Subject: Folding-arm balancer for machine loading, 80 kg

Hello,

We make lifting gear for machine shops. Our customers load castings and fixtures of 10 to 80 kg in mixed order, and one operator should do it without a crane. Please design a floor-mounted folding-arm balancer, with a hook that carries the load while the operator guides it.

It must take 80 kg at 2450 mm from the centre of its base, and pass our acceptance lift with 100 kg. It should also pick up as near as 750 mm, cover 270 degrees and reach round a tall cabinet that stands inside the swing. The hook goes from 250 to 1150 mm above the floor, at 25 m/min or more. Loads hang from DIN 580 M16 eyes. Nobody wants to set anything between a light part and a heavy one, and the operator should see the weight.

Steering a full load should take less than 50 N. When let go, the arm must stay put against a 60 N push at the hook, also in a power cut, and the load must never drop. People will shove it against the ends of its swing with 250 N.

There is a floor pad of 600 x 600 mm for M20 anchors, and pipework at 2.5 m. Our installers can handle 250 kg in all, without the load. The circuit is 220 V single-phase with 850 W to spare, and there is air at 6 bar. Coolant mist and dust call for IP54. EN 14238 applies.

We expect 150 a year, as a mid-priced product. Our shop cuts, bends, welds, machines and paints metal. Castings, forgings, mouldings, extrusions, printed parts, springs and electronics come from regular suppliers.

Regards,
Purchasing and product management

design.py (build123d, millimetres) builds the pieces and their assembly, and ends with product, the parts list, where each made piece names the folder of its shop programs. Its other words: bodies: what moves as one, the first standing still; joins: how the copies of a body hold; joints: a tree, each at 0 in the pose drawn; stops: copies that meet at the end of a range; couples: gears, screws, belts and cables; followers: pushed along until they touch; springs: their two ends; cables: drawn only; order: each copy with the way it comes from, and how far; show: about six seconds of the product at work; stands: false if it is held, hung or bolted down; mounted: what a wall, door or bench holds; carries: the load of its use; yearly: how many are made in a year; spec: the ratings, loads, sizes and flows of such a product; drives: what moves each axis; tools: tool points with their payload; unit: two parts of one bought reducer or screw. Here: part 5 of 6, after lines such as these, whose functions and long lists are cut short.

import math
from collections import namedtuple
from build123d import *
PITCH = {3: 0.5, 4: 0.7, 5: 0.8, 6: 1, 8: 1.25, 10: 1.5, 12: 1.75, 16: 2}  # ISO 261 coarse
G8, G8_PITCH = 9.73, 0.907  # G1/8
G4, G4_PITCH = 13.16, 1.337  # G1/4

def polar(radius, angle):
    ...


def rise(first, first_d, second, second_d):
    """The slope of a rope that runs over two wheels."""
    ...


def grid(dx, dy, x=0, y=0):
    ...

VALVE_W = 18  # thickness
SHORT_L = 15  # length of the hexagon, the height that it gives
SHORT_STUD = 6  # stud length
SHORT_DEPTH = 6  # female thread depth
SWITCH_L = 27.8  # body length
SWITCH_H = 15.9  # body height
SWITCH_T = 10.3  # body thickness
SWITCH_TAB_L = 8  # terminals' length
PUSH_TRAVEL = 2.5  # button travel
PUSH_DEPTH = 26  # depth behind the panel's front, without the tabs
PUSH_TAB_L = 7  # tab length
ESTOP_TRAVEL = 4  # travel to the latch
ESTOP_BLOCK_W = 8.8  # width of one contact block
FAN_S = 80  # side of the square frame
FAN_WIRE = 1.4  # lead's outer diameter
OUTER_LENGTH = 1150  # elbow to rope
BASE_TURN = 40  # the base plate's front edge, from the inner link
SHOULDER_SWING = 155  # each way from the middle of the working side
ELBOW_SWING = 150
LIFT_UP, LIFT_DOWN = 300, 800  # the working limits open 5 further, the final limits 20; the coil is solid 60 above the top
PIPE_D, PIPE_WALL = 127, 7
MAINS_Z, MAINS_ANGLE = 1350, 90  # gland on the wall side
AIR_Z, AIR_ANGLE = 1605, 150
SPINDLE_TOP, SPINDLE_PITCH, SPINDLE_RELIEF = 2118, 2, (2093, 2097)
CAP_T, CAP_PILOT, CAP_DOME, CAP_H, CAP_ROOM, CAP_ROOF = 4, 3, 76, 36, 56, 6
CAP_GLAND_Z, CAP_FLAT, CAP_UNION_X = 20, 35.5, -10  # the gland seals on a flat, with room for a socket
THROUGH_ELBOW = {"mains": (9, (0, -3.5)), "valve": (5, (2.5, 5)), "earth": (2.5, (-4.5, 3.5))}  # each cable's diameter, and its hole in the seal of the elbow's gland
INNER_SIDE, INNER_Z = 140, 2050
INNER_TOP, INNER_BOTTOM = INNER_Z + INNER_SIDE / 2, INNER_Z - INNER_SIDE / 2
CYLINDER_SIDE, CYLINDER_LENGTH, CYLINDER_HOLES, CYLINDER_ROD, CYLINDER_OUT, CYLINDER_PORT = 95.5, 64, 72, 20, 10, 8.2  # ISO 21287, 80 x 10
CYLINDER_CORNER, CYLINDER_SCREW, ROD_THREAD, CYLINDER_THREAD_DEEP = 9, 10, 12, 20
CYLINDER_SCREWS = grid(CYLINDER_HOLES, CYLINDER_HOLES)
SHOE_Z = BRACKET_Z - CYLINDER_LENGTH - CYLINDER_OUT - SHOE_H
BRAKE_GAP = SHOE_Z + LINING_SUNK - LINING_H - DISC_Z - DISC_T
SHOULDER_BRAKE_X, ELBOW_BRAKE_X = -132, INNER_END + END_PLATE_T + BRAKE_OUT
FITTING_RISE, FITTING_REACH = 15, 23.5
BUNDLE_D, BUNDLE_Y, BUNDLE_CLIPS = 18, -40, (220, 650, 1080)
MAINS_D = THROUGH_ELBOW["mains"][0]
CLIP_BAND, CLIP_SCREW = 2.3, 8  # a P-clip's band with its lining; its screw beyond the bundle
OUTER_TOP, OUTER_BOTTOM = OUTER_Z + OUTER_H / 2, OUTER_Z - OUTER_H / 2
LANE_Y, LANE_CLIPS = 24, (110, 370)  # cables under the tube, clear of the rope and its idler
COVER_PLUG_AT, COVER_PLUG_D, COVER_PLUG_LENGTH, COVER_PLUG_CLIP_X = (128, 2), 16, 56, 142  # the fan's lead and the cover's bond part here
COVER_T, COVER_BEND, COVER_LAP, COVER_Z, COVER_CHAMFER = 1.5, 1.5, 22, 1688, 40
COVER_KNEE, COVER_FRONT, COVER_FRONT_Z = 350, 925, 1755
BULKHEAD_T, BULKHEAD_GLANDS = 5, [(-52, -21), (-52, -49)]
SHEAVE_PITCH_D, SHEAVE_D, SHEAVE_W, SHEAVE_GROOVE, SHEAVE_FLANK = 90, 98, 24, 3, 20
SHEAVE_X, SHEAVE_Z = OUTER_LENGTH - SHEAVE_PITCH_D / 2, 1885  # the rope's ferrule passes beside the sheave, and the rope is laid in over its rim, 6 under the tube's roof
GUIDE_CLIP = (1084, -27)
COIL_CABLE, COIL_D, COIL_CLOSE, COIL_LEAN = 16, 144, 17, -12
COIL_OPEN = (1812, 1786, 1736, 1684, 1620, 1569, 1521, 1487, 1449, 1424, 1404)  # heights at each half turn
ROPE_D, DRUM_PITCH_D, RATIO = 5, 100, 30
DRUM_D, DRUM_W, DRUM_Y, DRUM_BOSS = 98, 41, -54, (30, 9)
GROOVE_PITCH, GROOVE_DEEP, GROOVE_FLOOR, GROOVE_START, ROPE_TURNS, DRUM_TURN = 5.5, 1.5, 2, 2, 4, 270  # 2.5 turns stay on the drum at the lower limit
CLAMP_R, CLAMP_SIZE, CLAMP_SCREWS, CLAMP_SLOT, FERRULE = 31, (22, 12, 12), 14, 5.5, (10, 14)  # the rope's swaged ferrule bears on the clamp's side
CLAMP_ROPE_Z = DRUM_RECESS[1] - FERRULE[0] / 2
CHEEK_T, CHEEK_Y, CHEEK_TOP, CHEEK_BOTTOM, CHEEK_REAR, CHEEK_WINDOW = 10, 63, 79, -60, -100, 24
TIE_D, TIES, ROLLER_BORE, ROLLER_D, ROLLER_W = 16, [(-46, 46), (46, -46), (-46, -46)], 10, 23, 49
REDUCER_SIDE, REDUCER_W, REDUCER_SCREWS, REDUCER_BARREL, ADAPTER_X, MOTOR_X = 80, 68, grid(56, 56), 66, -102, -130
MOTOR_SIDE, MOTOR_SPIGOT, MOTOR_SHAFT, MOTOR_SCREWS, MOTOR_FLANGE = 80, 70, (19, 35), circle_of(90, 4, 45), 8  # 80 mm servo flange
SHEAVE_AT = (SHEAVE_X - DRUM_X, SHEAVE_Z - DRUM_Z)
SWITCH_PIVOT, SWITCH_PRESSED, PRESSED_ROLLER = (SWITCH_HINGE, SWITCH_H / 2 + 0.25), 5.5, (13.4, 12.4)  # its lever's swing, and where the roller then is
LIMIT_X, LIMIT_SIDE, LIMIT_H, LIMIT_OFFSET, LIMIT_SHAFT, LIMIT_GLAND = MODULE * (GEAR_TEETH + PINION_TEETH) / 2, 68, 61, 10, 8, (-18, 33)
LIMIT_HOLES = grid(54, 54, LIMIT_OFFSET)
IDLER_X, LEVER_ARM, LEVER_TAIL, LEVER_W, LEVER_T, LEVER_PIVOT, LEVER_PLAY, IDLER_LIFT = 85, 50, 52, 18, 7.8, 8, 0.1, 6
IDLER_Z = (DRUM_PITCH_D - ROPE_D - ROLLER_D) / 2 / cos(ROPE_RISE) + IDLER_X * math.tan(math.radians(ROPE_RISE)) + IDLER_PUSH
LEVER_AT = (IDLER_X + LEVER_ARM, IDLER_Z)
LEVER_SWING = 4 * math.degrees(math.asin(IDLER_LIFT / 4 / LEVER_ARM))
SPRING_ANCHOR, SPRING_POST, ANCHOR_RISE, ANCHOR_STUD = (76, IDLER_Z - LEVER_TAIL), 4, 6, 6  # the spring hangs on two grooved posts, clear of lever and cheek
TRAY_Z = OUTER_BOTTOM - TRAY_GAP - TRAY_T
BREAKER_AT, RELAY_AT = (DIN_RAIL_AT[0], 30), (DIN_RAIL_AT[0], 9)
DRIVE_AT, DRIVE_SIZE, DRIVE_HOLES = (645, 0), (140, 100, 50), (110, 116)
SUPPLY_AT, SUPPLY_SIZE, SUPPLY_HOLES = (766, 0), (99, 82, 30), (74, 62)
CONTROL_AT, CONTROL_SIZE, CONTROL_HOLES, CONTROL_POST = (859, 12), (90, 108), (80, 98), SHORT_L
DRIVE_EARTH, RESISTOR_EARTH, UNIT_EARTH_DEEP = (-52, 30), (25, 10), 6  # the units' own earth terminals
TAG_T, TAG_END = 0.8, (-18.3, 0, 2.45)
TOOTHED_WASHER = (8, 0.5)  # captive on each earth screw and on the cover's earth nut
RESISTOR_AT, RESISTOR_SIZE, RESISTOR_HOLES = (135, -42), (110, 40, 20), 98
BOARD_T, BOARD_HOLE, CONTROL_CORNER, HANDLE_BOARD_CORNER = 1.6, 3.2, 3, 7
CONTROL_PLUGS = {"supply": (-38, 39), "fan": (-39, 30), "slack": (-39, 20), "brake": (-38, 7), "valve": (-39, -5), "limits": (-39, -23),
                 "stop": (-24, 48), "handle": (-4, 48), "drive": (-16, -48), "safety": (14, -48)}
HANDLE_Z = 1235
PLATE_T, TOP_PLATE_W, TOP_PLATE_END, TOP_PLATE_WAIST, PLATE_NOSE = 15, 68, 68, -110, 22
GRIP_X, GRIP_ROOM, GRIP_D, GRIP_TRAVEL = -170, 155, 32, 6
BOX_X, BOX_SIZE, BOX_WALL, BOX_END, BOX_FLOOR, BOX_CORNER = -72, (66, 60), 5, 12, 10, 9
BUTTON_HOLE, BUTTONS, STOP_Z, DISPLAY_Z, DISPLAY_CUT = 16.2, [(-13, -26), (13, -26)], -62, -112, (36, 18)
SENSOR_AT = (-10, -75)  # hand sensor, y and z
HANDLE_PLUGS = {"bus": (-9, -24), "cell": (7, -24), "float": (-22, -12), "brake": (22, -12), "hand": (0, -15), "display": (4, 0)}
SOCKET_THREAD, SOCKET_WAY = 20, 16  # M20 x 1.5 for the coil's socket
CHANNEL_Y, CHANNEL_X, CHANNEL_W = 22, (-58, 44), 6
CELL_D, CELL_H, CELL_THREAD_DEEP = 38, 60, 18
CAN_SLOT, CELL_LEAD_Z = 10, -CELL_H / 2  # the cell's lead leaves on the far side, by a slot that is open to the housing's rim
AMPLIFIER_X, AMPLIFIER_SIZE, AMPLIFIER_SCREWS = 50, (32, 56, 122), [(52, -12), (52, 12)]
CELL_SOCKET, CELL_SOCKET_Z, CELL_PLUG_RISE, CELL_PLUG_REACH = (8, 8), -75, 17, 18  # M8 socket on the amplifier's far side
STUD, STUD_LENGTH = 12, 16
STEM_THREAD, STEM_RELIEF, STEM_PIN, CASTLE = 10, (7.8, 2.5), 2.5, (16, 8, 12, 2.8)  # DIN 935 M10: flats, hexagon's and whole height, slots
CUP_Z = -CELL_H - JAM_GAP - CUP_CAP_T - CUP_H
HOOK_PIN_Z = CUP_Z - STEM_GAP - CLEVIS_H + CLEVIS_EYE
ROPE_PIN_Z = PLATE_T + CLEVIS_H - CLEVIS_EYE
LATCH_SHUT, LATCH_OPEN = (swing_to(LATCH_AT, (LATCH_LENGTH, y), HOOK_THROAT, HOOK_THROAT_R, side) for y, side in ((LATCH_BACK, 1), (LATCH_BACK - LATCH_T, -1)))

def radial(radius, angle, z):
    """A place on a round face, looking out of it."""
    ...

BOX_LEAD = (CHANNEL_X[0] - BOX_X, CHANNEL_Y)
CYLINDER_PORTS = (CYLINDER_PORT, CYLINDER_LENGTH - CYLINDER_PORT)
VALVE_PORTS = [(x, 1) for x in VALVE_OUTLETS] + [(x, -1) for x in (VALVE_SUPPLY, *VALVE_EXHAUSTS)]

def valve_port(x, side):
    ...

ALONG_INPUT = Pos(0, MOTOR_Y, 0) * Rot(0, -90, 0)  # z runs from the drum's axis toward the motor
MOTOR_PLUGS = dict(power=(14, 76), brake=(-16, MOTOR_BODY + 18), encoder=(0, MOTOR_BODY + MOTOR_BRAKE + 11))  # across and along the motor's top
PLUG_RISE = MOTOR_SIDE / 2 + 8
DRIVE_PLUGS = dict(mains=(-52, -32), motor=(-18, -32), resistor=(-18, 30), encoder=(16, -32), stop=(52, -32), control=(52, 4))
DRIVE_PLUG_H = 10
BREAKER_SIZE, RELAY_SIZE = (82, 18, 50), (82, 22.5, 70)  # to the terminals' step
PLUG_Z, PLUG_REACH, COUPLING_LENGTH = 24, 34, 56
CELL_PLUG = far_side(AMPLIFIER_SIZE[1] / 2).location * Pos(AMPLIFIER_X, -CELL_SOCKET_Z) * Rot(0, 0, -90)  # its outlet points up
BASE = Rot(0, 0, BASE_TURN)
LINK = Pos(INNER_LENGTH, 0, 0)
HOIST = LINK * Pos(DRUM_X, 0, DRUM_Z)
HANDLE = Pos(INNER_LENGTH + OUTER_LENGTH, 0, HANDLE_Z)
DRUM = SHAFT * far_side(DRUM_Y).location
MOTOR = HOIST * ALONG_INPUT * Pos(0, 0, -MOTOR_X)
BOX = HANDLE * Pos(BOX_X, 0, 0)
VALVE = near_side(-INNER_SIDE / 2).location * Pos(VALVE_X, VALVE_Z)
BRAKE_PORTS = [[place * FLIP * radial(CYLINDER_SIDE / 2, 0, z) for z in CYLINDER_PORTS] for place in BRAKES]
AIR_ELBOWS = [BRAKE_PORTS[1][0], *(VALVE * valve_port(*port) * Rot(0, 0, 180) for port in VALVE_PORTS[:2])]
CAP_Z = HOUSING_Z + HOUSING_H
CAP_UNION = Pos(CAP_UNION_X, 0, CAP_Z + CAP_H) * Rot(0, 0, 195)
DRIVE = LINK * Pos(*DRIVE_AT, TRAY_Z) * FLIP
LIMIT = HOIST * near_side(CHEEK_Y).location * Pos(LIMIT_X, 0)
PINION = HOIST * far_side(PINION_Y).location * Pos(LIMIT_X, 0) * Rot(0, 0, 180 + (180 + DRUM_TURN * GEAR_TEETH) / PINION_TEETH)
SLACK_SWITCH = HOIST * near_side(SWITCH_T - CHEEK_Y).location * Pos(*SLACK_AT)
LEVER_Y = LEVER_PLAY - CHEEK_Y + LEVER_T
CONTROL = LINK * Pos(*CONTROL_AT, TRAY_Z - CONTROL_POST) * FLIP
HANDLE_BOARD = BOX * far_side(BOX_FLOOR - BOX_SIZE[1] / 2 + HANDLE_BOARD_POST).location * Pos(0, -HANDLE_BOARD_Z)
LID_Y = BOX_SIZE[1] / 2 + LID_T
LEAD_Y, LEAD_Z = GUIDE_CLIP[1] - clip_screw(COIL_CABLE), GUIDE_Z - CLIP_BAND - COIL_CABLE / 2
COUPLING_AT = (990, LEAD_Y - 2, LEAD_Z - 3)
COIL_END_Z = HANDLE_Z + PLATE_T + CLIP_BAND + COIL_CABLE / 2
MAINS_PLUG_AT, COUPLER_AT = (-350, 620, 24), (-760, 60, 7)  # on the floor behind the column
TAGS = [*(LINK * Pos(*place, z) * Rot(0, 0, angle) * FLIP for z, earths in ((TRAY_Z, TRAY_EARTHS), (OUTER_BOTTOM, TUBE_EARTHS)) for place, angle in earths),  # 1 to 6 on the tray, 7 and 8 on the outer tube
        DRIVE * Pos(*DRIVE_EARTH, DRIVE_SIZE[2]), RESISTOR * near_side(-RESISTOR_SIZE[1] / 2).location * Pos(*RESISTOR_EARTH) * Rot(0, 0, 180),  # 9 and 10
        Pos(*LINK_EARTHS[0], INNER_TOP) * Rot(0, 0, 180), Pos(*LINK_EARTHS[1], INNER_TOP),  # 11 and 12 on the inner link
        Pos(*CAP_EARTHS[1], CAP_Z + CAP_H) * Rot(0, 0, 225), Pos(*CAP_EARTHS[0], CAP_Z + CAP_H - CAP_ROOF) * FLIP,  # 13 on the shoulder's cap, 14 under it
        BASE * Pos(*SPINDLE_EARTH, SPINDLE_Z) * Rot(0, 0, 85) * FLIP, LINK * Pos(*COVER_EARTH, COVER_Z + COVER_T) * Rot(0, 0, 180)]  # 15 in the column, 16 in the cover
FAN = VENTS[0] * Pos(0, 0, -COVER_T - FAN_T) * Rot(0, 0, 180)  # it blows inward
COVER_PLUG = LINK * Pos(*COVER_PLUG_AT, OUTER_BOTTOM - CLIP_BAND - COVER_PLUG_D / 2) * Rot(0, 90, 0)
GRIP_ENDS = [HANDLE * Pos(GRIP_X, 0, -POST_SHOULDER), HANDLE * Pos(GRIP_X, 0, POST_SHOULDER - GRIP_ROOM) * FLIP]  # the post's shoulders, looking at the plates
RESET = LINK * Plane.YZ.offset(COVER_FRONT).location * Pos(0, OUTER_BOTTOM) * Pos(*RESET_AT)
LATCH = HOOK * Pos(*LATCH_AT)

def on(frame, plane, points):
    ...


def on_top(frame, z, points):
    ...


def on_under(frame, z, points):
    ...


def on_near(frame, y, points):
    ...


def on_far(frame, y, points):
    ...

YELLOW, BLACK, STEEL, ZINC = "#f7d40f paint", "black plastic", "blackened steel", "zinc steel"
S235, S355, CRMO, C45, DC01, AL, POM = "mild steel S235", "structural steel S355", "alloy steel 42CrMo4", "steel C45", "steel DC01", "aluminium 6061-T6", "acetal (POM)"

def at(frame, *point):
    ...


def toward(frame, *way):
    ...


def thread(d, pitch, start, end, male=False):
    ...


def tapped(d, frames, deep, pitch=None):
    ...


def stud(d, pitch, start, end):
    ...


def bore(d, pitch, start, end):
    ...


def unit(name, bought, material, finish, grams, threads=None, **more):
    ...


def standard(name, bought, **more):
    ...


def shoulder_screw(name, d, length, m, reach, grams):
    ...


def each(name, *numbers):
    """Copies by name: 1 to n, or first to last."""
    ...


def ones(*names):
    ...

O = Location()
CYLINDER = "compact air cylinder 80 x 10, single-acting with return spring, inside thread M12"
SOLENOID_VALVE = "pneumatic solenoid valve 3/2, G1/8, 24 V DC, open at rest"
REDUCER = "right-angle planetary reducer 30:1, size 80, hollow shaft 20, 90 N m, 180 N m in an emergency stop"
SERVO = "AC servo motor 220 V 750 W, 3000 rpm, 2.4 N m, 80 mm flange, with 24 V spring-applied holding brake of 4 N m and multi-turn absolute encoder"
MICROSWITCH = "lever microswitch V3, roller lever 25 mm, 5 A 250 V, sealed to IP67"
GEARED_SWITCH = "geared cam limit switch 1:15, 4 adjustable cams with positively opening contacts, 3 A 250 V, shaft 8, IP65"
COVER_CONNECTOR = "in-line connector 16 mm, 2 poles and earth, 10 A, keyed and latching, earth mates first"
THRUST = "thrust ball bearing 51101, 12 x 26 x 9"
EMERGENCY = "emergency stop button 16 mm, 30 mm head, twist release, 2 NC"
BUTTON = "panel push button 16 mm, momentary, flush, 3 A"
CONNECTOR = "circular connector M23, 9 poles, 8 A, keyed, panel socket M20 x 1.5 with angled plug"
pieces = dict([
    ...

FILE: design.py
    unit("Cover socket", COVER_CONNECTOR, "PA6", BLACK, 8), unit("Cover plug", COVER_CONNECTOR, "PA6", BLACK, 8),
    unit("Air union", "push-in bulkhead elbow G1/4, 8 mm tube, swivelling, 10 bar", "brass", "nickel", 30, stud(G4, G4_PITCH, 0, -7)),
    unit("Air elbow", "push-in elbow G1/8, 8 mm tube, swivelling, 10 bar", "brass", BLACK, 14, stud(G8, G8_PITCH, 0, -6)),
    unit("Air tee", "push-in branch tee G1/8, 8 mm tube, swivelling, 10 bar", "brass", BLACK, 18, stud(G8, G8_PITCH, 0, -6)),
    unit("Silencer", "flat sintered silencer G1/8", "brass", "brass", 6, stud(G8, G8_PITCH, 0, -6)),
    unit("Air coupler", "quick coupling plug DN 7.2 for 8 mm tube, with non-return valve", "brass", "nickel", 25), unit("Mains plug", "mains plug CEE 7/7, 16 A 250 V, with earth and 30 mA residual-current breaker", "PVC", BLACK, 160),
    unit("Brake cylinder", CYLINDER, "aluminium", "aluminium", 1000, tapped(CYLINDER_SCREW, on_under(O, 0, CYLINDER_SCREWS) + on_top(O, CYLINDER_LENGTH, CYLINDER_SCREWS), CYLINDER_THREAD_DEEP)
         + tapped(G8, [radial(CYLINDER_SIDE / 2, 0, z) for z in CYLINDER_PORTS], 7.5, G8_PITCH)),
    unit("Brake rod", CYLINDER, "stainless steel", "stainless steel", 150, tapped(ROD_THREAD, [Pos(0, 0, CYLINDER_LENGTH + CYLINDER_OUT)], CYLINDER_THREAD_DEEP)),
    unit("Brake valve", SOLENOID_VALVE, "aluminium", "#6c6c68 anodised aluminium", 43, tapped(G8, [valve_port(*port) for port in VALVE_PORTS], 8, G8_PITCH)),
    unit("Valve ends", SOLENOID_VALVE, "PA6", BLACK, 8), unit("Valve coil", SOLENOID_VALVE, "PA6", BLACK, 55),
    unit("Bundle clip", "cushioned cable clip 18 mm with a long tab, M5", "steel", "black rubber", 11), unit("Coil clip", "cushioned cable clip 16 mm with a long tab, M5", "steel", ZINC, 9),
    unit("Mains clip", "cushioned cable clamp 9 mm with a long tab, M5", "steel", "black rubber", 6), unit("Socket clip", "cushioned cable clip 16 mm with a long tab, M5", "steel", ZINC, 9),
    unit("Reducer case", REDUCER, "aluminium", "#33363b paint", 2600, tapped(6, on_far(O, CHEEK_Y, REDUCER_SCREWS), 12) + tapped(5, on_top(ALONG_INPUT, -MOTOR_X, MOTOR_SCREWS), 14)),
    unit("Reducer output", REDUCER, "steel", "ground steel", 600), unit("Reducer input", REDUCER, "steel", "ground steel", 400),
    unit("Motor stator", SERVO, "aluminium", "#1e1f22 paint", 1800), unit("Motor rotor", SERVO, "steel", "ground steel", 800),
    unit("Motor brake", SERVO, "steel", "#1e1f22 paint", 650), unit("Motor encoder", SERVO, "PA6", BLACK, 120),
    standard("Drum bearing outer", "BEARING 6903"), standard("Drum bearing inner", "BEARING 6903"), standard("Sheave bearing outer", "BEARING 6003"), standard("Sheave bearing inner", "BEARING 6003"),
    unit("Key", "parallel key DIN6885 A 6 x 6 x 28, steel C45", C45, "bright steel", 7.5), standard("Circlip", "DIN6799 12"),
    unit("Limit switch", MICROSWITCH, "PBT", BLACK, 6), unit("Switch lever", MICROSWITCH, "stainless steel", "stainless steel", 1),
    unit("Geared limit switch", GEARED_SWITCH, "PA6", "dark grey plastic", 320, tapped(4, on_under(O, 0, LIMIT_HOLES), 8)), unit("Limit shaft", GEARED_SWITCH, "stainless steel", "stainless steel", 22),
    unit("Rope ferrule", "swaged end stop for 5 mm wire rope, 10 x 14, stainless", "stainless steel 316", "stainless steel", 6), unit("End washer", "hardened heavy washer M8, DIN 6340, 8.4 x 23 x 4", "alloy steel", STEEL, 11),
    unit("Board post", "male-female hexagon standoff M3 x 15 + 6, 5.5 across flats, brass", "brass", "nickel", 3, stud(3, 0.5, -0.75, -SHORT_STUD) + bore(3, 0.5, SHORT_L, SHORT_L - SHORT_DEPTH)),
    shoulder_screw("Lever screw", 8, 8, 6, 11, 11), shoulder_screw("Idler screw", 10, 50, 8, 13, 45),
    unit("Spring anchor", "tension spring anchor M4 x 17, grooved", "steel", ZINC, 3, stud(4, 0.7, 0, -ANCHOR_STUD)), unit("Lever anchor", "tension spring anchor M4 x 9, grooved", "steel", ZINC, 2, stud(4, 0.7, 0, -ANCHOR_STUD)),
    unit("Tray spacer", "spacer sleeve 5.3 x 10 x 5, aluminium", "aluminium", "aluminium", 1), unit("Guard spacer", "spacer sleeve 4.3 x 8 x 8, aluminium", "aluminium", "aluminium", 1),
    unit("DIN rail", "top-hat rail EN 60715, 35 x 7.5, 50 long", "steel", ZINC, 16), unit("Breaker", "circuit breaker 1P+N, C10, 230 V 10 A, for top-hat rail", "PA6", "light grey plastic", 115),
    unit("Safety relay", "safety relay 24 V DC 2 W, two channels with cross-fault detection, monitored reset, 3 force-guided contacts 6 A, for top-hat rail", "PA6", "#e6c200 plastic", 180),
    unit("Servo drive", "AC servo drive 220 V 750 W, 5 A, 15 A peak, with safe-torque-off and travel-inhibit inputs, brake-release output, RS-485 with time-out, and brake chopper", "aluminium", "#4b5058 paint", 900,
         tapped(4, on_top(O, DRIVE_SIZE[2], [DRIVE_EARTH]), UNIT_EARTH_DEEP)),
    unit("Power supply", "enclosed power supply 24 V 50 W, 2.2 A, 99 x 82 x 30", "aluminium", "aluminium", 230, tapped(3, on_under(O, 0, grid(*SUPPLY_HOLES)), 4)),  # its screws may enter 2 mm
    unit("Braking resistor", "braking resistor 50 ohm 100 W, aluminium case with earth terminal, with thermal cut-out", "aluminium", "#c9a24a anodised aluminium", 190,
         tapped(4, on_near(O, -RESISTOR_SIZE[1] / 2, [RESISTOR_EARTH]), UNIT_EARTH_DEEP)),
    unit("Earth tag", "crimp ring terminal M4, blue, 1.5-2.5 mm2, protective earth", "copper", "tin", 1),
    unit("Earth screw", "button head screw M4 x 6 with captive toothed lock washer", "steel", ZINC, 1.4, stud(4, PITCH[4], 0, TOOTHED_WASHER[1] - 6)),
    unit("Earth nut", "hexagon nut M4 with captive toothed lock washer", "steel", ZINC, 1, bore(4, PITCH[4], 0, TOOTHED_WASHER[1] + 3.2)),
    unit("Coil coupling", "circular connector M23, 9 poles, 8 A, keyed, in-line pair", "brass", "nickel", 140),
    unit("Coil socket", CONNECTOR, "brass", "nickel", 35, stud(SOCKET_THREAD, 1.5, 0, -10) + stud(23, 1, 10, 3)), unit("Coil plug", CONNECTOR, "zinc", "#2a2a32 paint", 80, bore(23, 1, 4, 10)),
    unit("Rope eye", "swaged eye terminal for 5 mm wire rope, 10 mm eye, stainless", "stainless steel 316", "stainless steel", 45),
    unit("Clevis pin", "clevis pin 10 x 34 with groove for DIN 6799 8", "steel", ZINC, 24), standard("E-clip", "DIN6799 8"),
    unit("Load cell", "in-line tension load cell 200 kg, 2 mV/V, M12 both ends, 38 x 60, IP67", "stainless steel", "stainless steel", 330,
         bore(STUD, PITCH[STUD], 0, -CELL_THREAD_DEEP) + bore(STUD, PITCH[STUD], -CELL_H, CELL_THREAD_DEEP - CELL_H)),
    unit("Cell plug", "angled plug M8, 4 poles, keyed, IP67", "PVC", BLACK, 6, bore(CELL_SOCKET[0], 1, 2, CELL_SOCKET[1])), standard("Jam nut", "ISO4035 M12"),
    unit("Ball bush", "linear ball bush 12 x 21 x 30, standard, 410 N", "bearing steel 100Cr6", "ground steel", 32), standard("Spring seat", "ISO7089 M10"),
    unit("Amplifier", "load cell amplifier 24 V, ratiometric 24-bit converter, RS-485 out, in a cast case, IP65", "aluminium", "#55554f paint", 320,
         tapped(4, on_top(O, 0, AMPLIFIER_SCREWS), 12) + [thread(CELL_SOCKET[0], 1, at(CELL_PLUG, 0, 0, CELL_SOCKET[1]), at(CELL_PLUG, 0, 0, 0), True)]),
    unit("Swivel bush", "wrapped composite bush 12 x 14 x 10", "bronze", "bronze", 3),
    unit("Thrust housing washer", THRUST, "bearing steel 100Cr6", "ground steel", 8), unit("Thrust balls", THRUST, "bearing steel 100Cr6", "bright steel", 5.5), unit("Thrust shaft washer", THRUST, "bearing steel 100Cr6", "ground steel", 8.4),
    unit("Swivel nut", "castle nut M10, DIN 935, class 8", "steel", ZINC, 13, bore(STEM_THREAD, PITCH[STEM_THREAD], 0, CASTLE[2])), standard("Magnet", "MAGNET 6x6"),
    unit("Push button", BUTTON, "stainless steel 304", "stainless steel", 14, stud(16, 1, 0, -15)), unit("Button cap", BUTTON, "stainless steel 304", "stainless steel", 2.3),
    unit("Button nut", BUTTON, "brass", "nickel", 2.4, bore(16, 1, -2, -5)), unit("Emergency stop contacts", EMERGENCY, "PA6", "grey plastic", 5),
    unit("Emergency stop", EMERGENCY, "PA6", BLACK, 5, stud(16, 1, -9.5, -0.5)), unit("Emergency stop head", EMERGENCY, "PA6", "red plastic", 6), unit("Emergency stop nut", EMERGENCY, "PA6", "grey plastic", 1.5, bore(16, 1, -5.9, -2)),
    unit("Display", "weight display, OLED 128 x 32, 5 V, I2C, in a self-adhesive bezel", "PC", BLACK, 9),
    unit("Hand sensor", "photoelectric sensor M8 with background suppression at 40 mm, 24 V, NPN", "stainless steel", "stainless steel", 12, stud(8, 1, 0, -20)),
    unit("Eye bolt", "eye bolt DIN580 M16, 700 kg, steel C15E", "steel", STEEL, 280, stud(16, 2, 0, -27), prop=True),
    unit("Test weight", "cylindrical test weight 50 kg", "steel", "#8f7c70 paint", 49720, bore(16, 2, 0, -32), prop=True),
    standard("Flange screw", "ISO4762 M12x35"), standard("Elbow disc screw", "ISO10642 M8x20"), standard("Disc screw", "ISO10642 M6x20"), standard("Nut lock screw", "ISO4762 M6x16"),
    standard("Cap screw", "ISO4762 M4x10"), standard("Cylinder screw", "ISO4762 M10x25"), standard("Valve screw", "ISO4762 M3x25"), standard("Clip screw", "ISO7380 M5x8"),
    standard("Spindle screw", "ISO4762 M10x35"), standard("Cover screw", "ISO7380 M5x8", finish=ZINC), standard("Nose screw", "TAPPING 4.2x16", finish=STEEL), standard("Guide screw", "ISO4762 M5x25"),
    standard("Hoist screw", "ISO10642 M10x25"), standard("Cheek screw", "ISO10642 M6x20"), standard("Clamp screw", "ISO4762 M4x20"), standard("Motor screw", "ISO4762 M5x20"),
    standard("Limit screw", "ISO10642 M4x16"), standard("Switch screw", "ISO7380 M3x14"), standard("Tray screw", "ISO4762 M5x16"), standard("Supply screw", "ISO7380 M3x6"),
    standard("Unit screw", "ISO4762 M4x6"), standard("Board screw", "ISO4762 M3x6"), standard("Housing screw", "ISO4762 M4x25"),
    standard("Post screw", "ISO4762 M6x25"), standard("Box screw", "ISO4762 M5x25"), standard("Lid screw", "ISO7380 M3x10"), standard("Retainer screw", "ISO7380 M5x12"),
    standard("Long guide screw", "ISO4762 M5x30"), standard("Reducer screw", "ISO4762 M6x16"), standard("Drive screw", "ISO4762 M4x8"), standard("Tongue screw", "ISO4762 M3x12"),
    standard("Earth stud", "STUD M4x10"), standard("Fan screw", "ISO10642 M4x35"), standard("Vent screw", "ISO10642 M4x10"), standard("Vent nut", "ISO4032 M4"), standard("Cup screw", "ISO10642 M4x16"),

    standard("Shoe guide screw", "ISO10642 M10x25"), standard("Guard screw", "ISO10642 M4x16"), standard("Gear screw", "ISO10642 M4x12"), standard("End screw", "ISO7380 M8x20"),
])

bodies = {
    "column": ones("Base plate"),
    "inner link": [*ones("Inner tube", "Shoulder housing", "Elbow housing", "Brake rib", "Shoulder seal", "Elbow seal", "Shoulder cap", "Elbow cap", "Cable gland-2", "Air union-2", "Elbow gland", "Brake valve", "Valve ends", "Valve coil",
                         "End plate", "Shoulder bracket", "Elbow bracket", "Shoulder guard", "Elbow guard", "Air tee", "Shoulder bearing cup", "Shoulder upper bearing cup", "Elbow bearing cup", "Elbow upper bearing cup"),
                   *(c for name in ("Stop lug", "Grease nipple", "Brake cylinder", "Shoe guide", "Valve screw") for c in each(name, 2)),
                   *(c for name in ("Air elbow", "Silencer", "Bundle clip", "Clip screw") for c in each(name, 3)),
                   *(c for name in ("Cap screw", "Cylinder screw", "Shoe guide screw", "Guard spacer", "Guard screw") for c in each(name, 8)),
                   *each("Earth tag", 11, 14), *each("Earth screw", 11, 14)],
    "shoulder shoe": ones("Brake rod-1", "Brake shoe-1", "Brake lining-1"),
    "elbow shoe": ones("Brake rod-2", "Brake shoe-2", "Brake lining-2"),
    "outer link": [*ones("Outer tube", "Elbow boss", "Rear plate", "Bulkhead", "Elbow spindle", "Elbow disc", "Elbow nut", "Nut lock screw-2", "Cover belly", "Sheave pin", "Circlip", "Nose cap", "Rope guide", "Coil clip-1",
                         "Coil coupling", "Near cheek", "Far cheek", "Reducer case", "Motor stator", "Motor brake", "Motor encoder", "Lever screw", "Spring anchor", "Slack spring", "Tray", "DIN rail",
                         "Breaker", "Servo drive", "Power supply", "Braking resistor", "Control board", "Buffer-2", "Stop post-2", "Long guide screw", "Rear tape", "Front tape", "Earth tag-16", "Earth stud", "Earth nut",
                         "Hoist shim", "Drum bearing outer", "Geared limit switch", "Limit switch", "Safety relay", "Push button-3", "Button nut-3", "Fan",
                         "Elbow bearing cone", "Elbow upper bearing cone", "Cover side", "Far cover side", "Mains clip", "Socket clip", "Cover socket", "Cover plug"),
                   *(c for name in ("Hoist rail", "Sheave bearing inner", "Sheave spacer", "Nose screw", "Switch screw", "Cover cord", "Vent filter", "Filter mat", "Filter grille") for c in each(name, 2)),
                   *each("Guide screw", 3), *each("Tie bar", 3), *each("Earth tag", 10), *each("Earth screw", 10),
                   *(c for name in ("Hoist screw", "Reducer screw", "Motor screw", "Limit screw", "Tray spacer", "Tray screw", "Supply screw", "Drive screw", "Unit screw", "Board post", "Board screw") for c in each(name, 4)),
                   *(c for name in ("Spindle screw", "Elbow disc screw", "Cover screw", "Cheek screw") for c in each(name, 6)),
                   *each("Cable gland", 3, 4), *each("Bundle clip", 4, 5), *each("Clip screw", 4, 7), *each("Fan screw", 4), *each("Vent screw", 4), *each("Vent nut", 8)],
    "drum": [*ones("Drum", "Drum shaft", "Rope clamp", "Rope ferrule", "Reducer output", "Drum bearing inner", "Drum gear", "End washer", "End screw"), *each("Key", 2), *each("Clamp screw", 2), *each("Gear screw", 3)],
    "limit cams": ones("Limit shaft", "Limit pinion", "Pinion pin"),
    "fan": ones("Fan rotor"), "reset button": ["Button cap-3"],
    "rotor": ones("Motor rotor", "Reducer input"),
    "sheave": ["Sheave-1", *each("Sheave bearing outer", 2)],
    "front keeper": ["Rope roller-1"], "rear keeper": ["Rope roller-2"], "idler": ["Rope roller-3"],
    "slack lever": ones("Slack lever", "Idler screw", "Lever anchor"), "slack switch": ones("Switch lever"),
    "handle": [*ones("Top plate", "Rope socket", "Rope eye", "Clevis pin-1", "E-clip-1", "Load cell", "Load housing", "Amplifier", "Swivel cap", "Swivel cup", "Swivel bush", "Thrust housing washer", "Grip post", "Bottom plate",
                     "Control box", "Lid gasket", "Box lid", "Handle board", "Emergency stop", "Emergency stop nut", "Emergency stop contacts", "Thrust balls", "Display", "Hand sensor", "Coil socket", "Coil plug", "Coil clip-2", "Retainer screw",
                     "Grip spring", "Lower grip spring", "Cup screw", "Jam nut", "Cell plug"),
               *each("Housing screw", 6), *each("Post screw", 2), *each("Box screw", 4), *each("Lid screw", 4), *each("Board post", 5, 7), *each("Board screw", 5, 7), *each("Push button", 2), *each("Button nut", 2)],
    "float button": ["Button cap-1"], "brake button": ["Button cap-2"], "stop button": ones("Emergency stop head"),
    "grip": ones("Grip", "Grip tongue", "Magnet", *each("Tongue screw", 2), *each("Ball bush", 2)), "upper seat": ["Spring seat-1"], "lower seat": ["Spring seat-2"],
    "swivel": ones("Hook stem", "Swivel nut", "Swivel pin", "Thrust shaft washer", "Clevis pin-2", "E-clip-2"),  # the thrust bearing's balls roll between this and the handle
    "hook": ones("Hook", "Latch pin", "Latch clip", *each("Latch spacer", 2), "Latch spring", "Latch peg", "Eye bolt", "Test weight"),  # the weight sways with the hook
    "latch": ones("Hook latch"),
}


def joined(how, first, *others):
    return [[*ones(first), other, how] for other in ones(*others)]


joins = [  # MAG fillet welds; the cover's corners are TIG welded
    *joined("weld", "Base plate", "Column pipe", *each("Brace", 4)), *joined("weld", "Column pipe", "Column flange", *each("Brace", 4)),
    *joined("weld", "Shoulder disc", "Stop post-1"), *joined("weld", "Elbow disc", "Stop post-2"),
    *joined("weld", "Inner tube", "Shoulder housing", "Elbow housing", "End plate", *each("Stop lug", 2)),
    *joined("weld", "Shoulder housing", "Shoulder bracket"), *joined("weld", "End plate", "Elbow bracket", "Brake rib"), *joined("weld", "Elbow bracket", "Brake rib"),
    *joined("weld", "Outer tube", "Elbow boss", "Rear plate", "Bulkhead", *each("Hoist rail", 2)), *joined("weld", "Cover belly", "Cover side", "Far cover side"),
    *joined("press", "Shoulder housing", "Shoulder seal", "Shoulder bearing cup", "Shoulder upper bearing cup"), *joined("press", "Elbow housing", "Elbow seal", "Elbow bearing cup", "Elbow upper bearing cup"),
    *joined("press", "Drum shaft", "Drum bearing inner"), *joined("press", "Grip", *each("Ball bush", 2)),
    *joined("press", "Hook", "Latch peg"), *joined("press", "Hook stem", "Swivel pin"), *joined("press", "Pinion pin", "Limit shaft", "Limit pinion"),
    *joined("press", "Sheave", *each("Sheave bearing outer", 2)), *joined("press", "Swivel cup", "Swivel bush", "Thrust housing washer"), *joined("press", "Cover belly", "Earth stud"),
    *joined("glue", "Brake shoe-1", "Brake lining-1"), *joined("glue", "Brake shoe-2", "Brake lining-2"), *joined("glue", "Grip tongue", "Magnet"), *joined("glue", "Box lid", "Display"),
    *joined("glue", "Stop post-1", "Buffer-1"), *joined("glue", "Stop post-2", "Buffer-2"),
    *joined("glue", "Outer tube", *each("Cover cord", 2)), *joined("glue", "Cover belly", "Rear tape"), *joined("glue", "Bulkhead", "Front tape"),
    *joined("snap", "Vent filter-1", "Filter grille-1"), *joined("snap", "Vent filter-2", "Filter grille-2"), *joined("clamp", "Socket clip", "Cover socket"),
    *joined("snap", "DIN rail", "Breaker", "Safety relay"), *joined("linked", "Clevis pin-1", "Rope eye"),
    *joined("linked", "Hook", "Eye bolt"),  # the latch keeps the eye in the hook
]

X, Y, Z = [1, 0, 0], [0, 1, 0], [0, 0, 1]
LEFT, NEAR, BELOW = [-1, 0, 0], [0, -1, 0], [0, 0, -1]
ROPE_PER_DEGREE = math.pi * DRUM_PITCH_D / 360
WORKING_SIDE = BASE_TURN - 90
SHOULDER_RANGE = [WORKING_SIDE - SHOULDER_SWING, WORKING_SIDE + SHOULDER_SWING]
ROPE_TOP = at(LINK, OUTER_LENGTH, 0, SHEAVE_Z)
SEATS = ("upper seat", "lower seat")


def hinge(name, on_body, moves, place, axis, **more):
    return {"name": name, "type": "hinge", "on": on_body, "moves": moves, "at": place, "axis": axis} | more


def slide(name, on_body, moves, place, axis, travel, **more):
    return {"name": name, "type": "slide", "on": on_body, "moves": moves, "at": place, "axis": axis, "range": travel} | more


joints = [
    hinge("shoulder", "column", "inner link", [0, 0, INNER_Z], Z, range=SHOULDER_RANGE),  # both links are swung by hand, and parked by their air brakes
    hinge("elbow", "inner link", "outer link", at(LINK, 0, 0, INNER_Z), Z, range=[-ELBOW_SWING, ELBOW_SWING]),
    {"name": "lift", "type": "cord", "on": "outer link", "moves": "handle", "at": ROPE_TOP, "axis": BELOW, "range": [-LIFT_UP, LIFT_DOWN]},
    hinge("swivel", "handle", "swivel", at(HANDLE, 0, 0, CUP_Z), Z),
    hinge("hook", "swivel", "hook", at(HANDLE, 0, 0, HOOK_PIN_Z), Y, slack=True),
    hinge("latch", "hook", "latch", at(LATCH, 0, 0, 0), Y, range=[0, LATCH_SHUT - LATCH_OPEN]),
    slide("grip", "handle", "grip", at(HANDLE, GRIP_X, 0, -GRIP_ROOM / 2), Z, [-GRIP_TRAVEL, GRIP_TRAVEL], holds_by=["Spring seat-2", "Ball bush-2"]),
    *[slide(name, "handle", name, at(place, 0, 0, 0), toward(place, *Z), [0, GRIP_TRAVEL]) for name, place in zip(SEATS, GRIP_ENDS)],
    *[slide(name, "handle", name, at(BOX, x, -BOX_SIZE[1] / 2, z), Y, [0, PUSH_TRAVEL]) for name, (x, z) in zip(("float button", "brake button"), BUTTONS)],
    slide("stop button", "handle", "stop button", at(BOX, 0, LID_Y, STOP_Z), NEAR, [0, ESTOP_TRAVEL]),
    slide("reset button", "outer link", "reset button", at(RESET, 0, 0, 0), LEFT, [0, PUSH_TRAVEL]),
    hinge("fan", "outer link", "fan", at(FAN, 0, 0, 0), X),
    slide("shoulder brake", "inner link", "shoulder shoe", [SHOULDER_BRAKE_X, 0, SHOE_Z], BELOW, [0, BRAKE_GAP]),
    slide("elbow brake", "inner link", "elbow shoe", [ELBOW_BRAKE_X, 0, SHOE_Z], BELOW, [0, BRAKE_GAP]),
    hinge("drum", "outer link", "drum", at(HOIST, 0, 0, 0), Y, range=[-LIFT_UP / ROPE_PER_DEGREE, LIFT_DOWN / ROPE_PER_DEGREE]),
    hinge("rotor", "outer link", "rotor", at(MOTOR, 0, 0, 0), X),
    hinge("limit cams", "outer link", "limit cams", at(PINION, 0, 0, 0), Y),
    hinge("sheave", "outer link", "sheave", at(LINK, SHEAVE_X, 0, SHEAVE_Z), Y),  # the rope turns the sheave and the three rollers
    hinge("front keeper", "outer link", "front keeper", at(HOIST, TIES[1][0], DRUM_Y, TIES[1][1]), Y),
    hinge("rear keeper", "outer link", "rear keeper", at(HOIST, TIES[2][0], DRUM_Y, TIES[2][1]), Y),
    hinge("slack lever", "outer link", "slack lever", at(HOIST, LEVER_AT[0], LEVER_Y - LEVER_T / 2, LEVER_AT[1]), Y, range=[0, LEVER_SWING], holds_by="load"),  # its spring lifts it when the rope carries under 23 N, half the empty handle's weight
    hinge("slack switch", "outer link", "slack switch", at(SLACK_SWITCH, *SWITCH_PIVOT, SWITCH_T / 2), Y, range=[-SWITCH_PRESSED, 0]),
    hinge("idler", "slack lever", "idler", at(HOIST, IDLER_X, DRUM_Y, IDLER_Z), Y),
]

stops = [{"joint": joint, "at": value, "between": ones(*pair)} for joint, value, *pair in [
    ("shoulder", SHOULDER_RANGE[0], "Stop lug-1", "Buffer-1"), ("shoulder", SHOULDER_RANGE[1], "Stop lug-1", "Buffer-1"),
    ("elbow", -ELBOW_SWING, "Buffer-2", "Stop lug-2"), ("elbow", ELBOW_SWING, "Buffer-2", "Stop lug-2"),
    ("grip", -GRIP_TRAVEL, "Grip", "Bottom plate"), ("grip", GRIP_TRAVEL, "Grip", "Top plate"), ("upper seat", 0, "Spring seat-1", "Grip post"), ("lower seat", 0, "Spring seat-2", "Grip post"),
    ("shoulder brake", 0, "Brake rod-1", "Brake cylinder-1"), ("shoulder brake", BRAKE_GAP, "Brake lining-1", "Shoulder disc"),
    ("elbow brake", 0, "Brake rod-2", "Brake cylinder-2"), ("elbow brake", BRAKE_GAP, "Brake lining-2", "Elbow disc"),
    ("slack lever", 0, "Idler screw", "Near cheek"), ("slack lever", LEVER_SWING, "Idler screw", "Near cheek"),
    ("latch", 0, "Hook latch", "Hook"), ("latch", LATCH_SHUT - LATCH_OPEN, "Hook latch", "Hook"),
]]


def rounded(d, *way):
    """The points of a cable. way: a body's name, then the corners that lie on it; each is rounded to BEND diameters, or as its legs allow."""
    corners, body = [], None
    for item in way:
        if isinstance(item, str):
            body = item
        else:
            corners.append((body, Vector(*item)))
    legs = [b - a for (_, a), (_, b) in zip(corners, corners[1:])]
    cuts = [0, *(BEND * d * math.tan(math.radians(a.get_angle(b) / 2)) for a, b in zip(legs, legs[1:])), 0]
    shares = [min(1, leg.length / max(a + b, 1e-9)) for leg, a, b in zip(legs, cuts, cuts[1:])]
    points = [(*corners[0], legs[0])]
    for k in range(1, len(legs)):
        (body, corner), cut = corners[k], cuts[k] * min(shares[k - 1], shares[k])
        for leg, back in ((legs[k - 1], -cut), (legs[k], cut)):
            point = corner + leg.normalized() * back
            if (point - points[-1][1]).length > 0.5:
                points.append((body, point, leg))
    if (corners[-1][1] - points[-1][1]).length <= 0.5:
        points.pop()
    return [*points, (*corners[-1], legs[-1])]


def wound(body, frame, radius, angle, z, lead):
    """A point of a winding about the frame's z axis."""
    return body, Vector(at(frame, *polar(radius, angle), z)), Vector(toward(frame, *polar(2 * math.pi * radius, angle + 90), lead))


def along(d, finish, points):
    return {"d": d, "finish": finish, "through": [[body, [round(v, 2) for v in point], [round(v, 4) for v in way.normalized()]] for body, point, way in points]}


def cable(d, finish, *way):
    return along(d, finish, rounded(d, *way))


def within(frame, *points):
    return [at(frame, *p) for p in points]


def mouth(fitting, lead, turn=0):
    """A hose's end in a push-in fitting, and a point so far in front of the fitting's axis."""
    return within(fitting * Rot(0, 0, turn), (FITTING_REACH - 16, 0, 0), (lead, 0, 0))


def bundle(d, place):
    """Through the three clips on the inner link; place is the angle in their bore."""
    y, z = polar((BUNDLE_D - d) / 2, place)
    return [(x, BUNDLE_Y + y, INNER_TOP + CLIP_BAND + BUNDLE_D / 2 + z) for x in (BUNDLE_CLIPS[0] - 30, BUNDLE_CLIPS[-1] + 30)]


def over_belly(x, y):
    """A point in the lanes along the cover's floor."""
    return (x, y, COVER_Z + 7 + max(0, x - COVER_KNEE) * (COVER_FRONT_Z - COVER_Z) / (COVER_FRONT - COVER_KNEE))


def board_plug(frame, plugs, name, lead):
    return within(frame, (*plugs[name], BOARD_T + lead), (*plugs[name], BOARD_T))


def control_plug(name, lead):
    return board_plug(CONTROL, CONTROL_PLUGS, name, lead)


def handle_plug(name, lead, pin=0):
    return board_plug(HANDLE_BOARD * Pos(pin, 0, 0), HANDLE_PLUGS, name, lead)


def lane(name, start, pin=0):
    """Along the cover's floor, and up to a plug at the control board's rear edge."""
    x, y = CONTROL_AT[0] + CONTROL_PLUGS[name][0], CONTROL_AT[1] - CONTROL_PLUGS[name][1] + pin
    return within(LINK, over_belly(start, y), over_belly(x, y), (x, y, TRAY_Z - CONTROL_POST - BOARD_T))


def drive_plug(name, lead, side=0):
    """From below, or from the front (side 1) or the rear (side -1)."""
    (x, y), top = DRIVE_PLUGS[name], DRIVE_SIZE[2] + DRIVE_PLUG_H
    return within(DRIVE, *([(x + side * lead, y, top - 4), (x + side * 7, y, top - 4)] if side else [(x, y, top + lead), (x, y, top)]))


def motor_lead(name, y):
    """From a plug on the motor, forward over the reducer."""
    across, back = MOTOR_PLUGS[name]
    return [*within(MOTOR, (PLUG_RISE, across, back - 9), (PLUG_RISE, across, 20)), *within(LINK, (225, y, 1818), (365, y, 1818))]


def under_tube(d, place):
    """Through the two wide clips under the outer link; place is the angle in their bore."""
    y, z = polar((BUNDLE_D - d) / 2, place)
    return within(LINK, *[(x, LANE_Y + y, OUTER_BOTTOM - CLIP_BAND - BUNDLE_D / 2 + z) for x in (LANE_CLIPS[0] - 22, LANE_CLIPS[-1] + 22)])


def through_elbow(name, top, bottom):
    """Down through the gland, which holds it, and the hollow spindle, in which it twists."""
    _, place = THROUGH_ELBOW[name]
    return [at(LINK, *place, top), at(LINK, *place, SPINDLE_TOP), "outer link", at(LINK, *place, bottom)]


def tag(number, lead):
    """A wire's end in an earth tag, and a point so far in front of it."""
    return within(TAGS[number - 1] * Pos(*TAG_END), (0, 0, 0), (-lead, 0, 0))


def rope_turns():
    tail = rounded(ROPE_D, "drum", *within(DRUM, (CLAMP_R, -CLAMP_SIZE[1] / 2 - FERRULE[1], CLAMP_ROPE_Z), (CLAMP_R, 15, CLAMP_ROPE_Z), (*polar(39, 56), 4.5)))
    angles = [*range(90, int(ROPE_LEAVES) - 30, 60), ROPE_LEAVES]
    return tail + [wound("drum", DRUM, DRUM_PITCH_D / 2, a, GROOVE_START + GROOVE_PITCH * a / 360, GROOVE_PITCH) for a in angles]


def rope_run():
    """From the drum, over the slack-rope idler and through the tube's floor, onto the sheave."""
    sheave = on_far(LINK, 0, [(SHEAVE_X, SHEAVE_Z)])[0]
    points = [wound("outer link", sheave, SHEAVE_PITCH_D / 2, a, 0, 0) for a in (-90 - SHEAVE_RISE, -50, 0)]
    start = rope_turns()[-1][1]
    y = start.Y * (1 - IDLER_X / SHEAVE_AT[0])
    x, z = polar(IDLER_PITCH_D / 2, 90 + (DRUM_RISE + SHEAVE_RISE) / 2)
    crest = Vector(at(HOIST, IDLER_X + x, y, IDLER_Z + z))
    return [*rounded(ROPE_D, "outer link", start, crest, points[0][1])[:-1], *points]


def coil():
    """The handle's cable: open turns under the tip, a close stack on the handle."""
    tip, r, heights = LINK * Pos(OUTER_LENGTH, 0, 0), COIL_D / 2, [*COIL_OPEN, *(COIL_OPEN[-1] - k * COIL_CLOSE / 2 for k in range(1, 14)), COIL_END_Z]
    heights = [z for pair in zip(heights, heights[1:]) for z in (pair[0], sum(pair) / 2)]
    leads = [2 * (b - a) for a, b in zip(heights[:1] + heights, heights[1:] + [COIL_END_Z])]
    turns = [wound("outer link" if k < 8 else "handle", tip * Pos(COIL_LEAN * min(k, 4) / 4, 0, 0), r, 90 * k, z, lead) for k, (z, lead) in enumerate(zip(heights, leads))]
    start = [(COUPLING_AT[0] + COUPLING_LENGTH, *COUPLING_AT[1:]), (GUIDE_CLIP[0], LEAD_Y, LEAD_Z), (OUTER_LENGTH + 8, 10 - r, LEAD_Z)]
    end = [((r, 0, COIL_END_Z), Y), ((0, r + 26, COIL_END_Z + 8), LEFT), ((BOX_X, PLUG_REACH, HANDLE_Z + PLATE_T + PLUG_Z), NEAR)]
    return [*(("outer link", Vector(at(LINK, *p)), Vector(X)) for p in start), *turns, *(("handle", Vector(at(tip, *p)), Vector(way)) for p, way in end)]


BEND = 3.8
WIRE, RUBBER, GREY, ORANGE, EARTH = "stainless steel", "black rubber", "grey plastic", "orange plastic", "green plastic"
IDLER_PITCH_D = ROLLER_D + ROPE_D
DRUM_RISE, SHEAVE_RISE = rise((0, 0), DRUM_PITCH_D, (IDLER_X, IDLER_Z), IDLER_PITCH_D), rise((IDLER_X, IDLER_Z), IDLER_PITCH_D, SHEAVE_AT, SHEAVE_PITCH_D)
ROPE_LEAVES = 360 * ROPE_TURNS + DRUM_TURN + 270 - DRUM_RISE
COLUMN_GLAND, COLUMN_UNION = BASE * radial(PIPE_D / 2, MAINS_ANGLE, MAINS_Z), BASE * radial(PIPE_D / 2, AIR_ANGLE, AIR_Z)
FITTING = Pos(0, 0, FITTING_RISE)
TEE, FAR_BRAKE, OUTLET, INLET = [place * FITTING for place in (BRAKE_PORTS[0][0], *AIR_ELBOWS)]
BREAKER = LINK * Pos(*BREAKER_AT, TRAY_Z - BREAKER_SIZE[2] + 6)  # at the height of its terminals
BREAKER_END = BREAKER_SIZE[0] / 2
RELAY = LINK * Pos(*RELAY_AT, TRAY_Z - RELAY_SIZE[2] + 6)
TERMINALS = LINK * Pos(SUPPLY_AT[0], 9 - SUPPLY_SIZE[0] / 2, TRAY_Z - 18)
GLANDS = on(LINK * Pos(0, 0, OUTER_BOTTOM), Plane.YZ.offset(COVER_FRONT), BULKHEAD_GLANDS)
SWITCH_OPEN, SWITCH_COMMON = (SWITCH_L / 2 + SWITCH_TAB_L, -1.5, SWITCH_T / 2), (-9, -SWITCH_H / 2 - SWITCH_TAB_L, SWITCH_T / 2)  # normally open: the taut rope holds it closed
COUPLING = LINK * Pos(*COUPLING_AT)
PAIR = [("red plastic", -1), (BLACK, 1)]
STOP_TABS = [(x, 2.2 * (z < STOP_Z) - 1, z) for x, z in grid(ESTOP_BLOCK_W, 13.3, 0, STOP_Z)]

# Supply rails
#   220 V AC, 10 A: mains plug with residual-current breaker, and one unbroken cable 3 x 1.5 mm2 to the C10 breaker, which feeds the servo drive (4 A) and the power supply.
#     It and the other leads across the pivots are robot cable, rated for 360 degrees of twist a metre. At the shoulder it twists over 1.2 m of free length in the column, 130 degrees a metre;
#     at the elbow over 0.6 m between the cap's gland and its clamp under the outer tube, 250 degrees a metre.
#   Earth, 1.5 mm2: the mains' core ends on the tray. From there a wire on a screw of its own goes to each of the servo drive, the power supply, the braking resistor, the outer tube and the inner link.
#     Bonds: outer tube to cover, through the cover's plug; inner link to shoulder cap; cap to column. The motor's earth returns to the drive; no fault current passes a bearing.
#   24 V DC, 2.2 A: power supply to the control board (2 A fuse), which feeds the safety relay (0.1 A), the fan (0.1 A) and, through the coil, the handle (0.15 A).
#   24 V behind the safety relay: the motor's brake (0.5 A) and the valve (0.13 A).
#   5 V DC, 0.1 A: a regulator on each board, for its processor and RS-485 driver, and in the handle for the display and the Hall sensor.
#   Air, 6 bar: coupler with non-return valve, 8 mm hose through the shoulder to the 3/2 valve. Without current the valve is open, and both swing brakes are on.
# Drivers, inputs and their cables; no two plugs on the control board are alike
#   Hoist motor, 5 A: servo drive, 4 x 1 mm2. Encoder: drive, 3 shielded pairs. Braking resistor: the drive's chopper, 2 x 1 mm2.
#   Motor brake, 2 x 0.5 mm2: in series the safety relay, a relay on the drive's brake-release output, and the processor's MOSFET; the processor reads each back.
#   Valve coil: control board, MOSFET, 2 x 0.25 mm2 through the elbow. Fan: control board, 2 x 0.14 mm2, through the cover's plug.
#     The cover's two leads are long enough to lower it by 300 mm and unplug it.
#   Geared limit switch, 8 x 0.25 mm2, and slack-rope switch, 2 x 0.25 mm2: all are closed while all is well, so a broken wire stops the hoist. The slack-rope switch's terminals are potted.
#     The two working limits and the slack-rope switch feed the drive's travel-inhibit inputs directly; each final limit lies in a channel of the safety relay.
#   Emergency stop: one contact in each of the safety relay's channels, through the coil (4 cores). The relay feeds the drive's two safe-torque-off inputs, and comes in only by its reset button.
#   Handle board: 24 V and RS-485 through the coil (4 cores and shield). Its inputs: the grip's Hall sensor, the hand sensor, the float and brake buttons. The load cell's amplifier is on the same bus.
#   The drive takes its speed or torque command from the control board by RS-485, and stops when that is silent for 20 ms.
cables = [
    # One rope, in three lengths; its turns pay off the drum
    along(ROPE_D, WIRE, rope_turns()),
    along(ROPE_D, WIRE, rope_run()),
    cable(ROPE_D, WIRE, "outer link", ROPE_TOP, "handle", at(HANDLE, 0, 0, ROPE_PIN_Z + 30)),
    along(COIL_CABLE, RUBBER, coil()),
    # Mains
    cable(MAINS_D, RUBBER, "column", MAINS_PLUG_AT, (MAINS_PLUG_AT[0], MAINS_PLUG_AT[1] - 60, MAINS_PLUG_AT[2]), (-220, 400, 8), (-20, 200, 220), (80, 115, 400), (132, 115, 640), (148, 115, 830),
          (95, 115, 1080), (10, 125, 1330), *within(COLUMN_GLAND, (0, 0, 75), (0, 0, -34), (490, 0, -34), (490, 0, -102), (200, 0, -PIPE_D / 2)),
          "inner link", (0, 0, CAP_Z + CAP_GLAND_Z), (80, 0, CAP_Z + CAP_GLAND_Z), (140, -44, 2136), *bundle(MAINS_D, 180), (1160, -44.5, 2131), (1252, -17, 2171),
          *through_elbow("mains", 2171, 1822), at(LINK, 58, 14, 1830), *under_tube(MAINS_D, 90), *within(BREAKER, (-BREAKER_END - 22, 0, 0), (-BREAKER_END, 0, 0))),
    cable(6, GREY, "outer link", *within(BREAKER, (BREAKER_END, 4, 0), (BREAKER_END + 9, 4, 0)), *drive_plug("mains", 19, -1)),
    cable(5, GREY, "outer link", *within(BREAKER, (BREAKER_END, -4, 0), (BREAKER_END + 20, -4, 0), (BREAKER_END + 20, -92, 0)), *within(TERMINALS, (-50, -21, -26), (-9.5, 0, -26), (-9.5, 0, 0))),
    # Earth
    cable(2.5, EARTH, "outer link", *within(BREAKER, (-BREAKER_END - 2, -6, 0)), at(LINK, 466, -52, 1800), *tag(1, 23)[::-1]),
    cable(2.5, EARTH, "outer link", *tag(2, 30), at(LINK, 478, -42, 1831), *tag(7, 7)[::-1]),
    cable(2.5, EARTH, "outer link", *tag(3, 18), *within(LINK, (462, -28, 1826), (425, 0, 1828)), under_tube(2.5, 205)[1], *within(LINK, (310, 17, 1830.4), (250, 2, 1833)), *tag(10, 22)[::-1]),
    cable(2.5, EARTH, "outer link", *tag(5, 14), *tag(9, 13)[::-1]),
    cable(2.5, EARTH, "outer link", *tag(6, 16), *within(TERMINALS, (0, -19, -14), (0, 0, -14), (0, 0, 0))),
    cable(2.5, EARTH, "outer link", *tag(8, 12), *within(COVER_PLUG, (-3, -2, COVER_PLUG_LENGTH / 2 + 12), (-3, -2, COVER_PLUG_LENGTH / 2))),
    cable(2.5, EARTH, "outer link", *tag(16, 22), *within(LINK, (190, -30, 1694), (-30, -24, 1700), (-10, -24, 1800)), *within(COVER_PLUG, (3, 1, -65), (3, 1, -COVER_PLUG_LENGTH / 2))),
    cable(2.5, EARTH, "inner link", *tag(11, 25), (1240, 9, 2140), *through_elbow("earth", 2152, 1828), at(LINK, 12, 26, 1828), *under_tube(2.5, 335), *within(LINK, (420, 35, 1836), (445, 10, 1837), (470, -16, 1830)), *tag(4, 18)[::-1]),
    cable(2.5, EARTH, "inner link", *tag(13, 22), (62, 42, 2150), *tag(12, 12)[::-1]),
    cable(2.5, EARTH, "inner link", *tag(14, 8), (-10, 13, 2100), "column", (-10, 13, 1680), (18, 9, 1680), *tag(15, 8)[::-1]),
    # Hoist
    cable(7, ORANGE, "outer link", *motor_lead("power", 41), *within(LINK, (425, 58, 1812), (450, 52, 1748)), *drive_plug("motor", 28)),
    cable(6, EARTH, "outer link", *motor_lead("encoder", 30), *within(LINK, (400, 42, 1808), (432, 43, 1800), (448, 40, 1734), (620, 30, 1737)), *drive_plug("encoder", 28)),
    cable(5, GREY, "outer link", *motor_lead("brake", 13), at(LINK, 425, 9, 1805), *lane("brake", 445)),
    cable(5, GREY, "outer link", *within(LINK, (RESISTOR_AT[0] + RESISTOR_HOLES / 2 - 7, RESISTOR_AT[1] + 12, 1833), (200, RESISTOR_AT[1] + 12, 1833), (235, 0, 1826), (290, 21, 1828)), under_tube(5, 245)[1],
          *within(LINK, (425, -2, 1815), (450, -12, 1756)), *drive_plug("resistor", 20)),
    cable(7, GREY, "outer link", *within(LIMIT * Pos(LIMIT_OFFSET + LIMIT_SIDE / 2, *LIMIT_GLAND), (14, 0, 0), (24, 0, 0)), *lane("limits", 500)),
    cable(2, "red plastic", "outer link", *within(SLACK_SWITCH, SWITCH_OPEN, (SWITCH_OPEN[0] + 9, *SWITCH_OPEN[1:]), (SWITCH_OPEN[0] + 9, -14, -25)), *lane("slack", 490, -2.5)),
    cable(2, BLACK, "outer link", *within(SLACK_SWITCH, SWITCH_COMMON, (SWITCH_COMMON[0], -22, SWITCH_T / 2), (SWITCH_COMMON[0], -22, -30)), *lane("slack", 460, 2.5)),
    cable(3, BLACK, "outer link", *within(FAN, (0, -FAN_S / 2, FAN_WIRE / 2), (0, -FAN_S / 2 - 16, FAN_WIRE / 2)), *within(LINK, (-20, -56, 1694), (130, -42, 1694), (40, -30, 1800)),
          *within(COVER_PLUG, (0, -3, -55), (0, -3, -COVER_PLUG_LENGTH / 2))),
    cable(3, BLACK, "outer link", *within(COVER_PLUG, (0, 3, COVER_PLUG_LENGTH / 2), (0, 3, 55)), at(LINK, 250, 16.5, 1834.5), under_tube(3, 175)[1], *within(LINK, (432, 13, 1835), (456, -26, 1770)), *lane("fan", 480)),
    # Control
    cable(4, GREY, "outer link", *within(TERMINALS, (14, 0, 0), (14, 0, -26)), *control_plug("supply", 28)),
    cable(7, GREY, "outer link", *drive_plug("control", 36, 1)[::-1], at(LINK, 790, 58, 1778), *control_plug("drive", 40)),
    cable(6, GREY, "outer link", *within(RELAY, (BREAKER_END, 0, 0), (BREAKER_END + 30, 0, 0), (170, 0, -10)), *within(LINK, (740, 48, 1756), (830, 60, 1762)), *control_plug("safety", 52)),
    cable(5, GREY, "outer link", *within(RELAY, (BREAKER_END, 7, 0), (BREAKER_END + 25, 7, 0), (150, 8, -12)), *drive_plug("stop", 22)),
    cable(4, GREY, "outer link", *within(RELAY, (BREAKER_END, -7, 0), (BREAKER_END + 25, -7, 0), (170, -10, -16)), *within(LINK, (780, 22, 1766), (850, 29, 1780)), *within(RESET, (0, 0, -50), (0, 0, -PUSH_DEPTH - PUSH_TAB_L))),
    cable(6, RUBBER, "outer link", *control_plug("handle", 24)[::-1], at(GLANDS[1], 0, 0, -22), at(GLANDS[1], 0, 0, 32), *within(COUPLING, (-10, 0, -5), (0, 0, -5))),
    cable(6, RUBBER, "outer link", *control_plug("stop", 38)[::-1], *within(GLANDS[0], (-8, -38, -62), (0, 0, -28), (0, 0, 32)), *within(COUPLING, (-10, 0, 5), (0, 0, 5))),
    cable(5, RUBBER, "inner link", *within(VALVE, (62, 27.5, VALVE_W / 2), (84, 27.5, VALVE_W / 2)), (215, -76, 2122), (262, -54, 2139), (320, *bundle(5, 90)[1][1:]), bundle(5, 90)[1], (1200, -16, 2142),
          *through_elbow("valve", 2162, 1817), at(LINK, 50, 20, 1821), *under_tube(5, 295), at(LINK, 432, 19, 1790), *lane("valve", 455)),
    # Air: hoses in push-in fittings
    cable(8, RUBBER, "column", at(Pos(*COUPLER_AT), -16, 0, 0), at(Pos(*COUPLER_AT), 110, 0, 0), (-600, 60, 500), (-470, 60, 1050), (-330, 60, 1280), (-165, 20, 1440), *mouth(COLUMN_UNION * FITTING, 45)[::-1]),
    cable(8, RUBBER, "column", *within(COLUMN_UNION, (0, 0, -6), (0, 0, -CAP_UNION_X - PIPE_D / 2)), "inner link", (CAP_UNION_X, 0, CAP_Z + CAP_H - 6)),
    cable(8, RUBBER, "inner link", *mouth(CAP_UNION * FITTING, 62), (-86, -66, 2105), (-40, -100, 2035), *mouth(INLET, 55)[::-1]),
    cable(8, RUBBER, "inner link", *mouth(OUTLET, 80), (-60, -74, 2058), *mouth(TEE, 56, -90)[::-1]),
    cable(8, RUBBER, "inner link", *mouth(TEE, 80, 90), (20, 84, 2126), (120, -10, 2126), *bundle(8, 0), (1200, -35, 2126), (1270, -32, 2142), (1385, -14, 2136), (1445, -3, 2100), *mouth(FAR_BRAKE, 50)[::-1]),
    # Handle: the leads of bus, amplifier, hand sensor and display have three or four cores each, and the top plate's channel is potted
    *[cable(2, colour, "handle", *within(BOX, (pin - 2, 4, 5), (pin - 2, 4, -14), (pin - 3, 18, -30), (pin - 17, 22, -46), (pin - 17, 20, -72)), *handle_plug("bus", 18, pin)) for colour, pin in PAIR],
    *[cable(1.5, "red plastic", "handle", *within(BOX, (x / 4, y - 3, 5), (x / 4, y - 5, -38), (x, y - 11, z), (x, 0, z))) for x, y, z in STOP_TABS],
    cable(4, GREY, "handle", *within(HANDLE, (0, CELL_D / 2 + 3, CELL_LEAD_Z), (0, 50, CELL_LEAD_Z)), *within(HANDLE * CELL_PLUG * Pos(0, 0, CELL_PLUG_RISE), (CELL_LEAD_Z - CELL_SOCKET_Z, 0, 0), (CELL_PLUG_REACH, 0, 0))),
    *[cable(2, colour, "handle", *within(HANDLE * Pos(0, pin, 0), (CHANNEL_X[1], CHANNEL_Y, -1), *[(x, CHANNEL_Y, 6.8) for x in CHANNEL_X[::-1]]), *within(BOX * Pos(pin, 0, 0), (BOX_LEAD[0], BOX_LEAD[1] + pin, -30), (17, 20, -72)),
            *handle_plug("cell", 16, pin)) for colour, pin in PAIR],
    *[cable(1.5, colour, "handle", *within(BOX, (x + 4 * pin, 2, z), (x + 4 * pin, 10, z), (1.8 * x + pin, 6, -60)), *handle_plug(name, 12, pin)) for name, (x, z) in zip(("float", "brake"), BUTTONS) for colour, pin in PAIR],
    *[cable(2, colour, "handle", *within(BOX * Pos(0, 0, pin), (-9, *SENSOR_AT), (3, *SENSOR_AT), (3 + pin, 8, -80)), *handle_plug("hand", 12, pin)) for colour, pin in PAIR],
    *[cable(1.5, colour, "handle", *within(BOX, (pin, LID_Y - 12, DISPLAY_Z), (pin, 15, DISPLAY_Z)), *handle_plug("display", 8, pin)) for colour, pin in PAIR],
]


def put(way, travel, *names, **more):
    return {"put": ones(*names), "from": way, "travel": travel} | more


def first(*names):
    return {"put": ones(*names)}


def group(name, *steps):
    return {"group": name, "steps": list(steps)}


def outward(angle):
    return [*polar(1, BASE_TURN + angle), 0]

def pivot_rings(name):
    """On the press: both cups, and then the seal, behind which the lower cone lies in its cup."""
    return [put(Z, 70, f"{name} upper bearing cup"), put(BELOW, 60, f"{name} bearing cup"), put(BELOW, 60, f"{name} bearing cone"), put(BELOW, 30, f"{name} seal")]


def pivot_top(name, number):
    """Closes a pivot from above, by hand: the upper cone, which keeps the link square while the lower one enters its seat, then the clamp nut, which sets the preload."""
    return [put(Z, 70, f"{name} upper bearing cone"), put(Z, 50, f"{name} nut"), put(Z, 40, f"Nut lock screw-{number}")]


def disc(name, number):
    return group(name.lower(), first(name), put(Z, 20, f"Stop post-{number}"), put(Z, 30, f"Buffer-{number}"))


def earth(number, way):
    return [put(way, 30, f"Earth tag-{number}"), put(way, 40, f"Earth screw-{number}")]
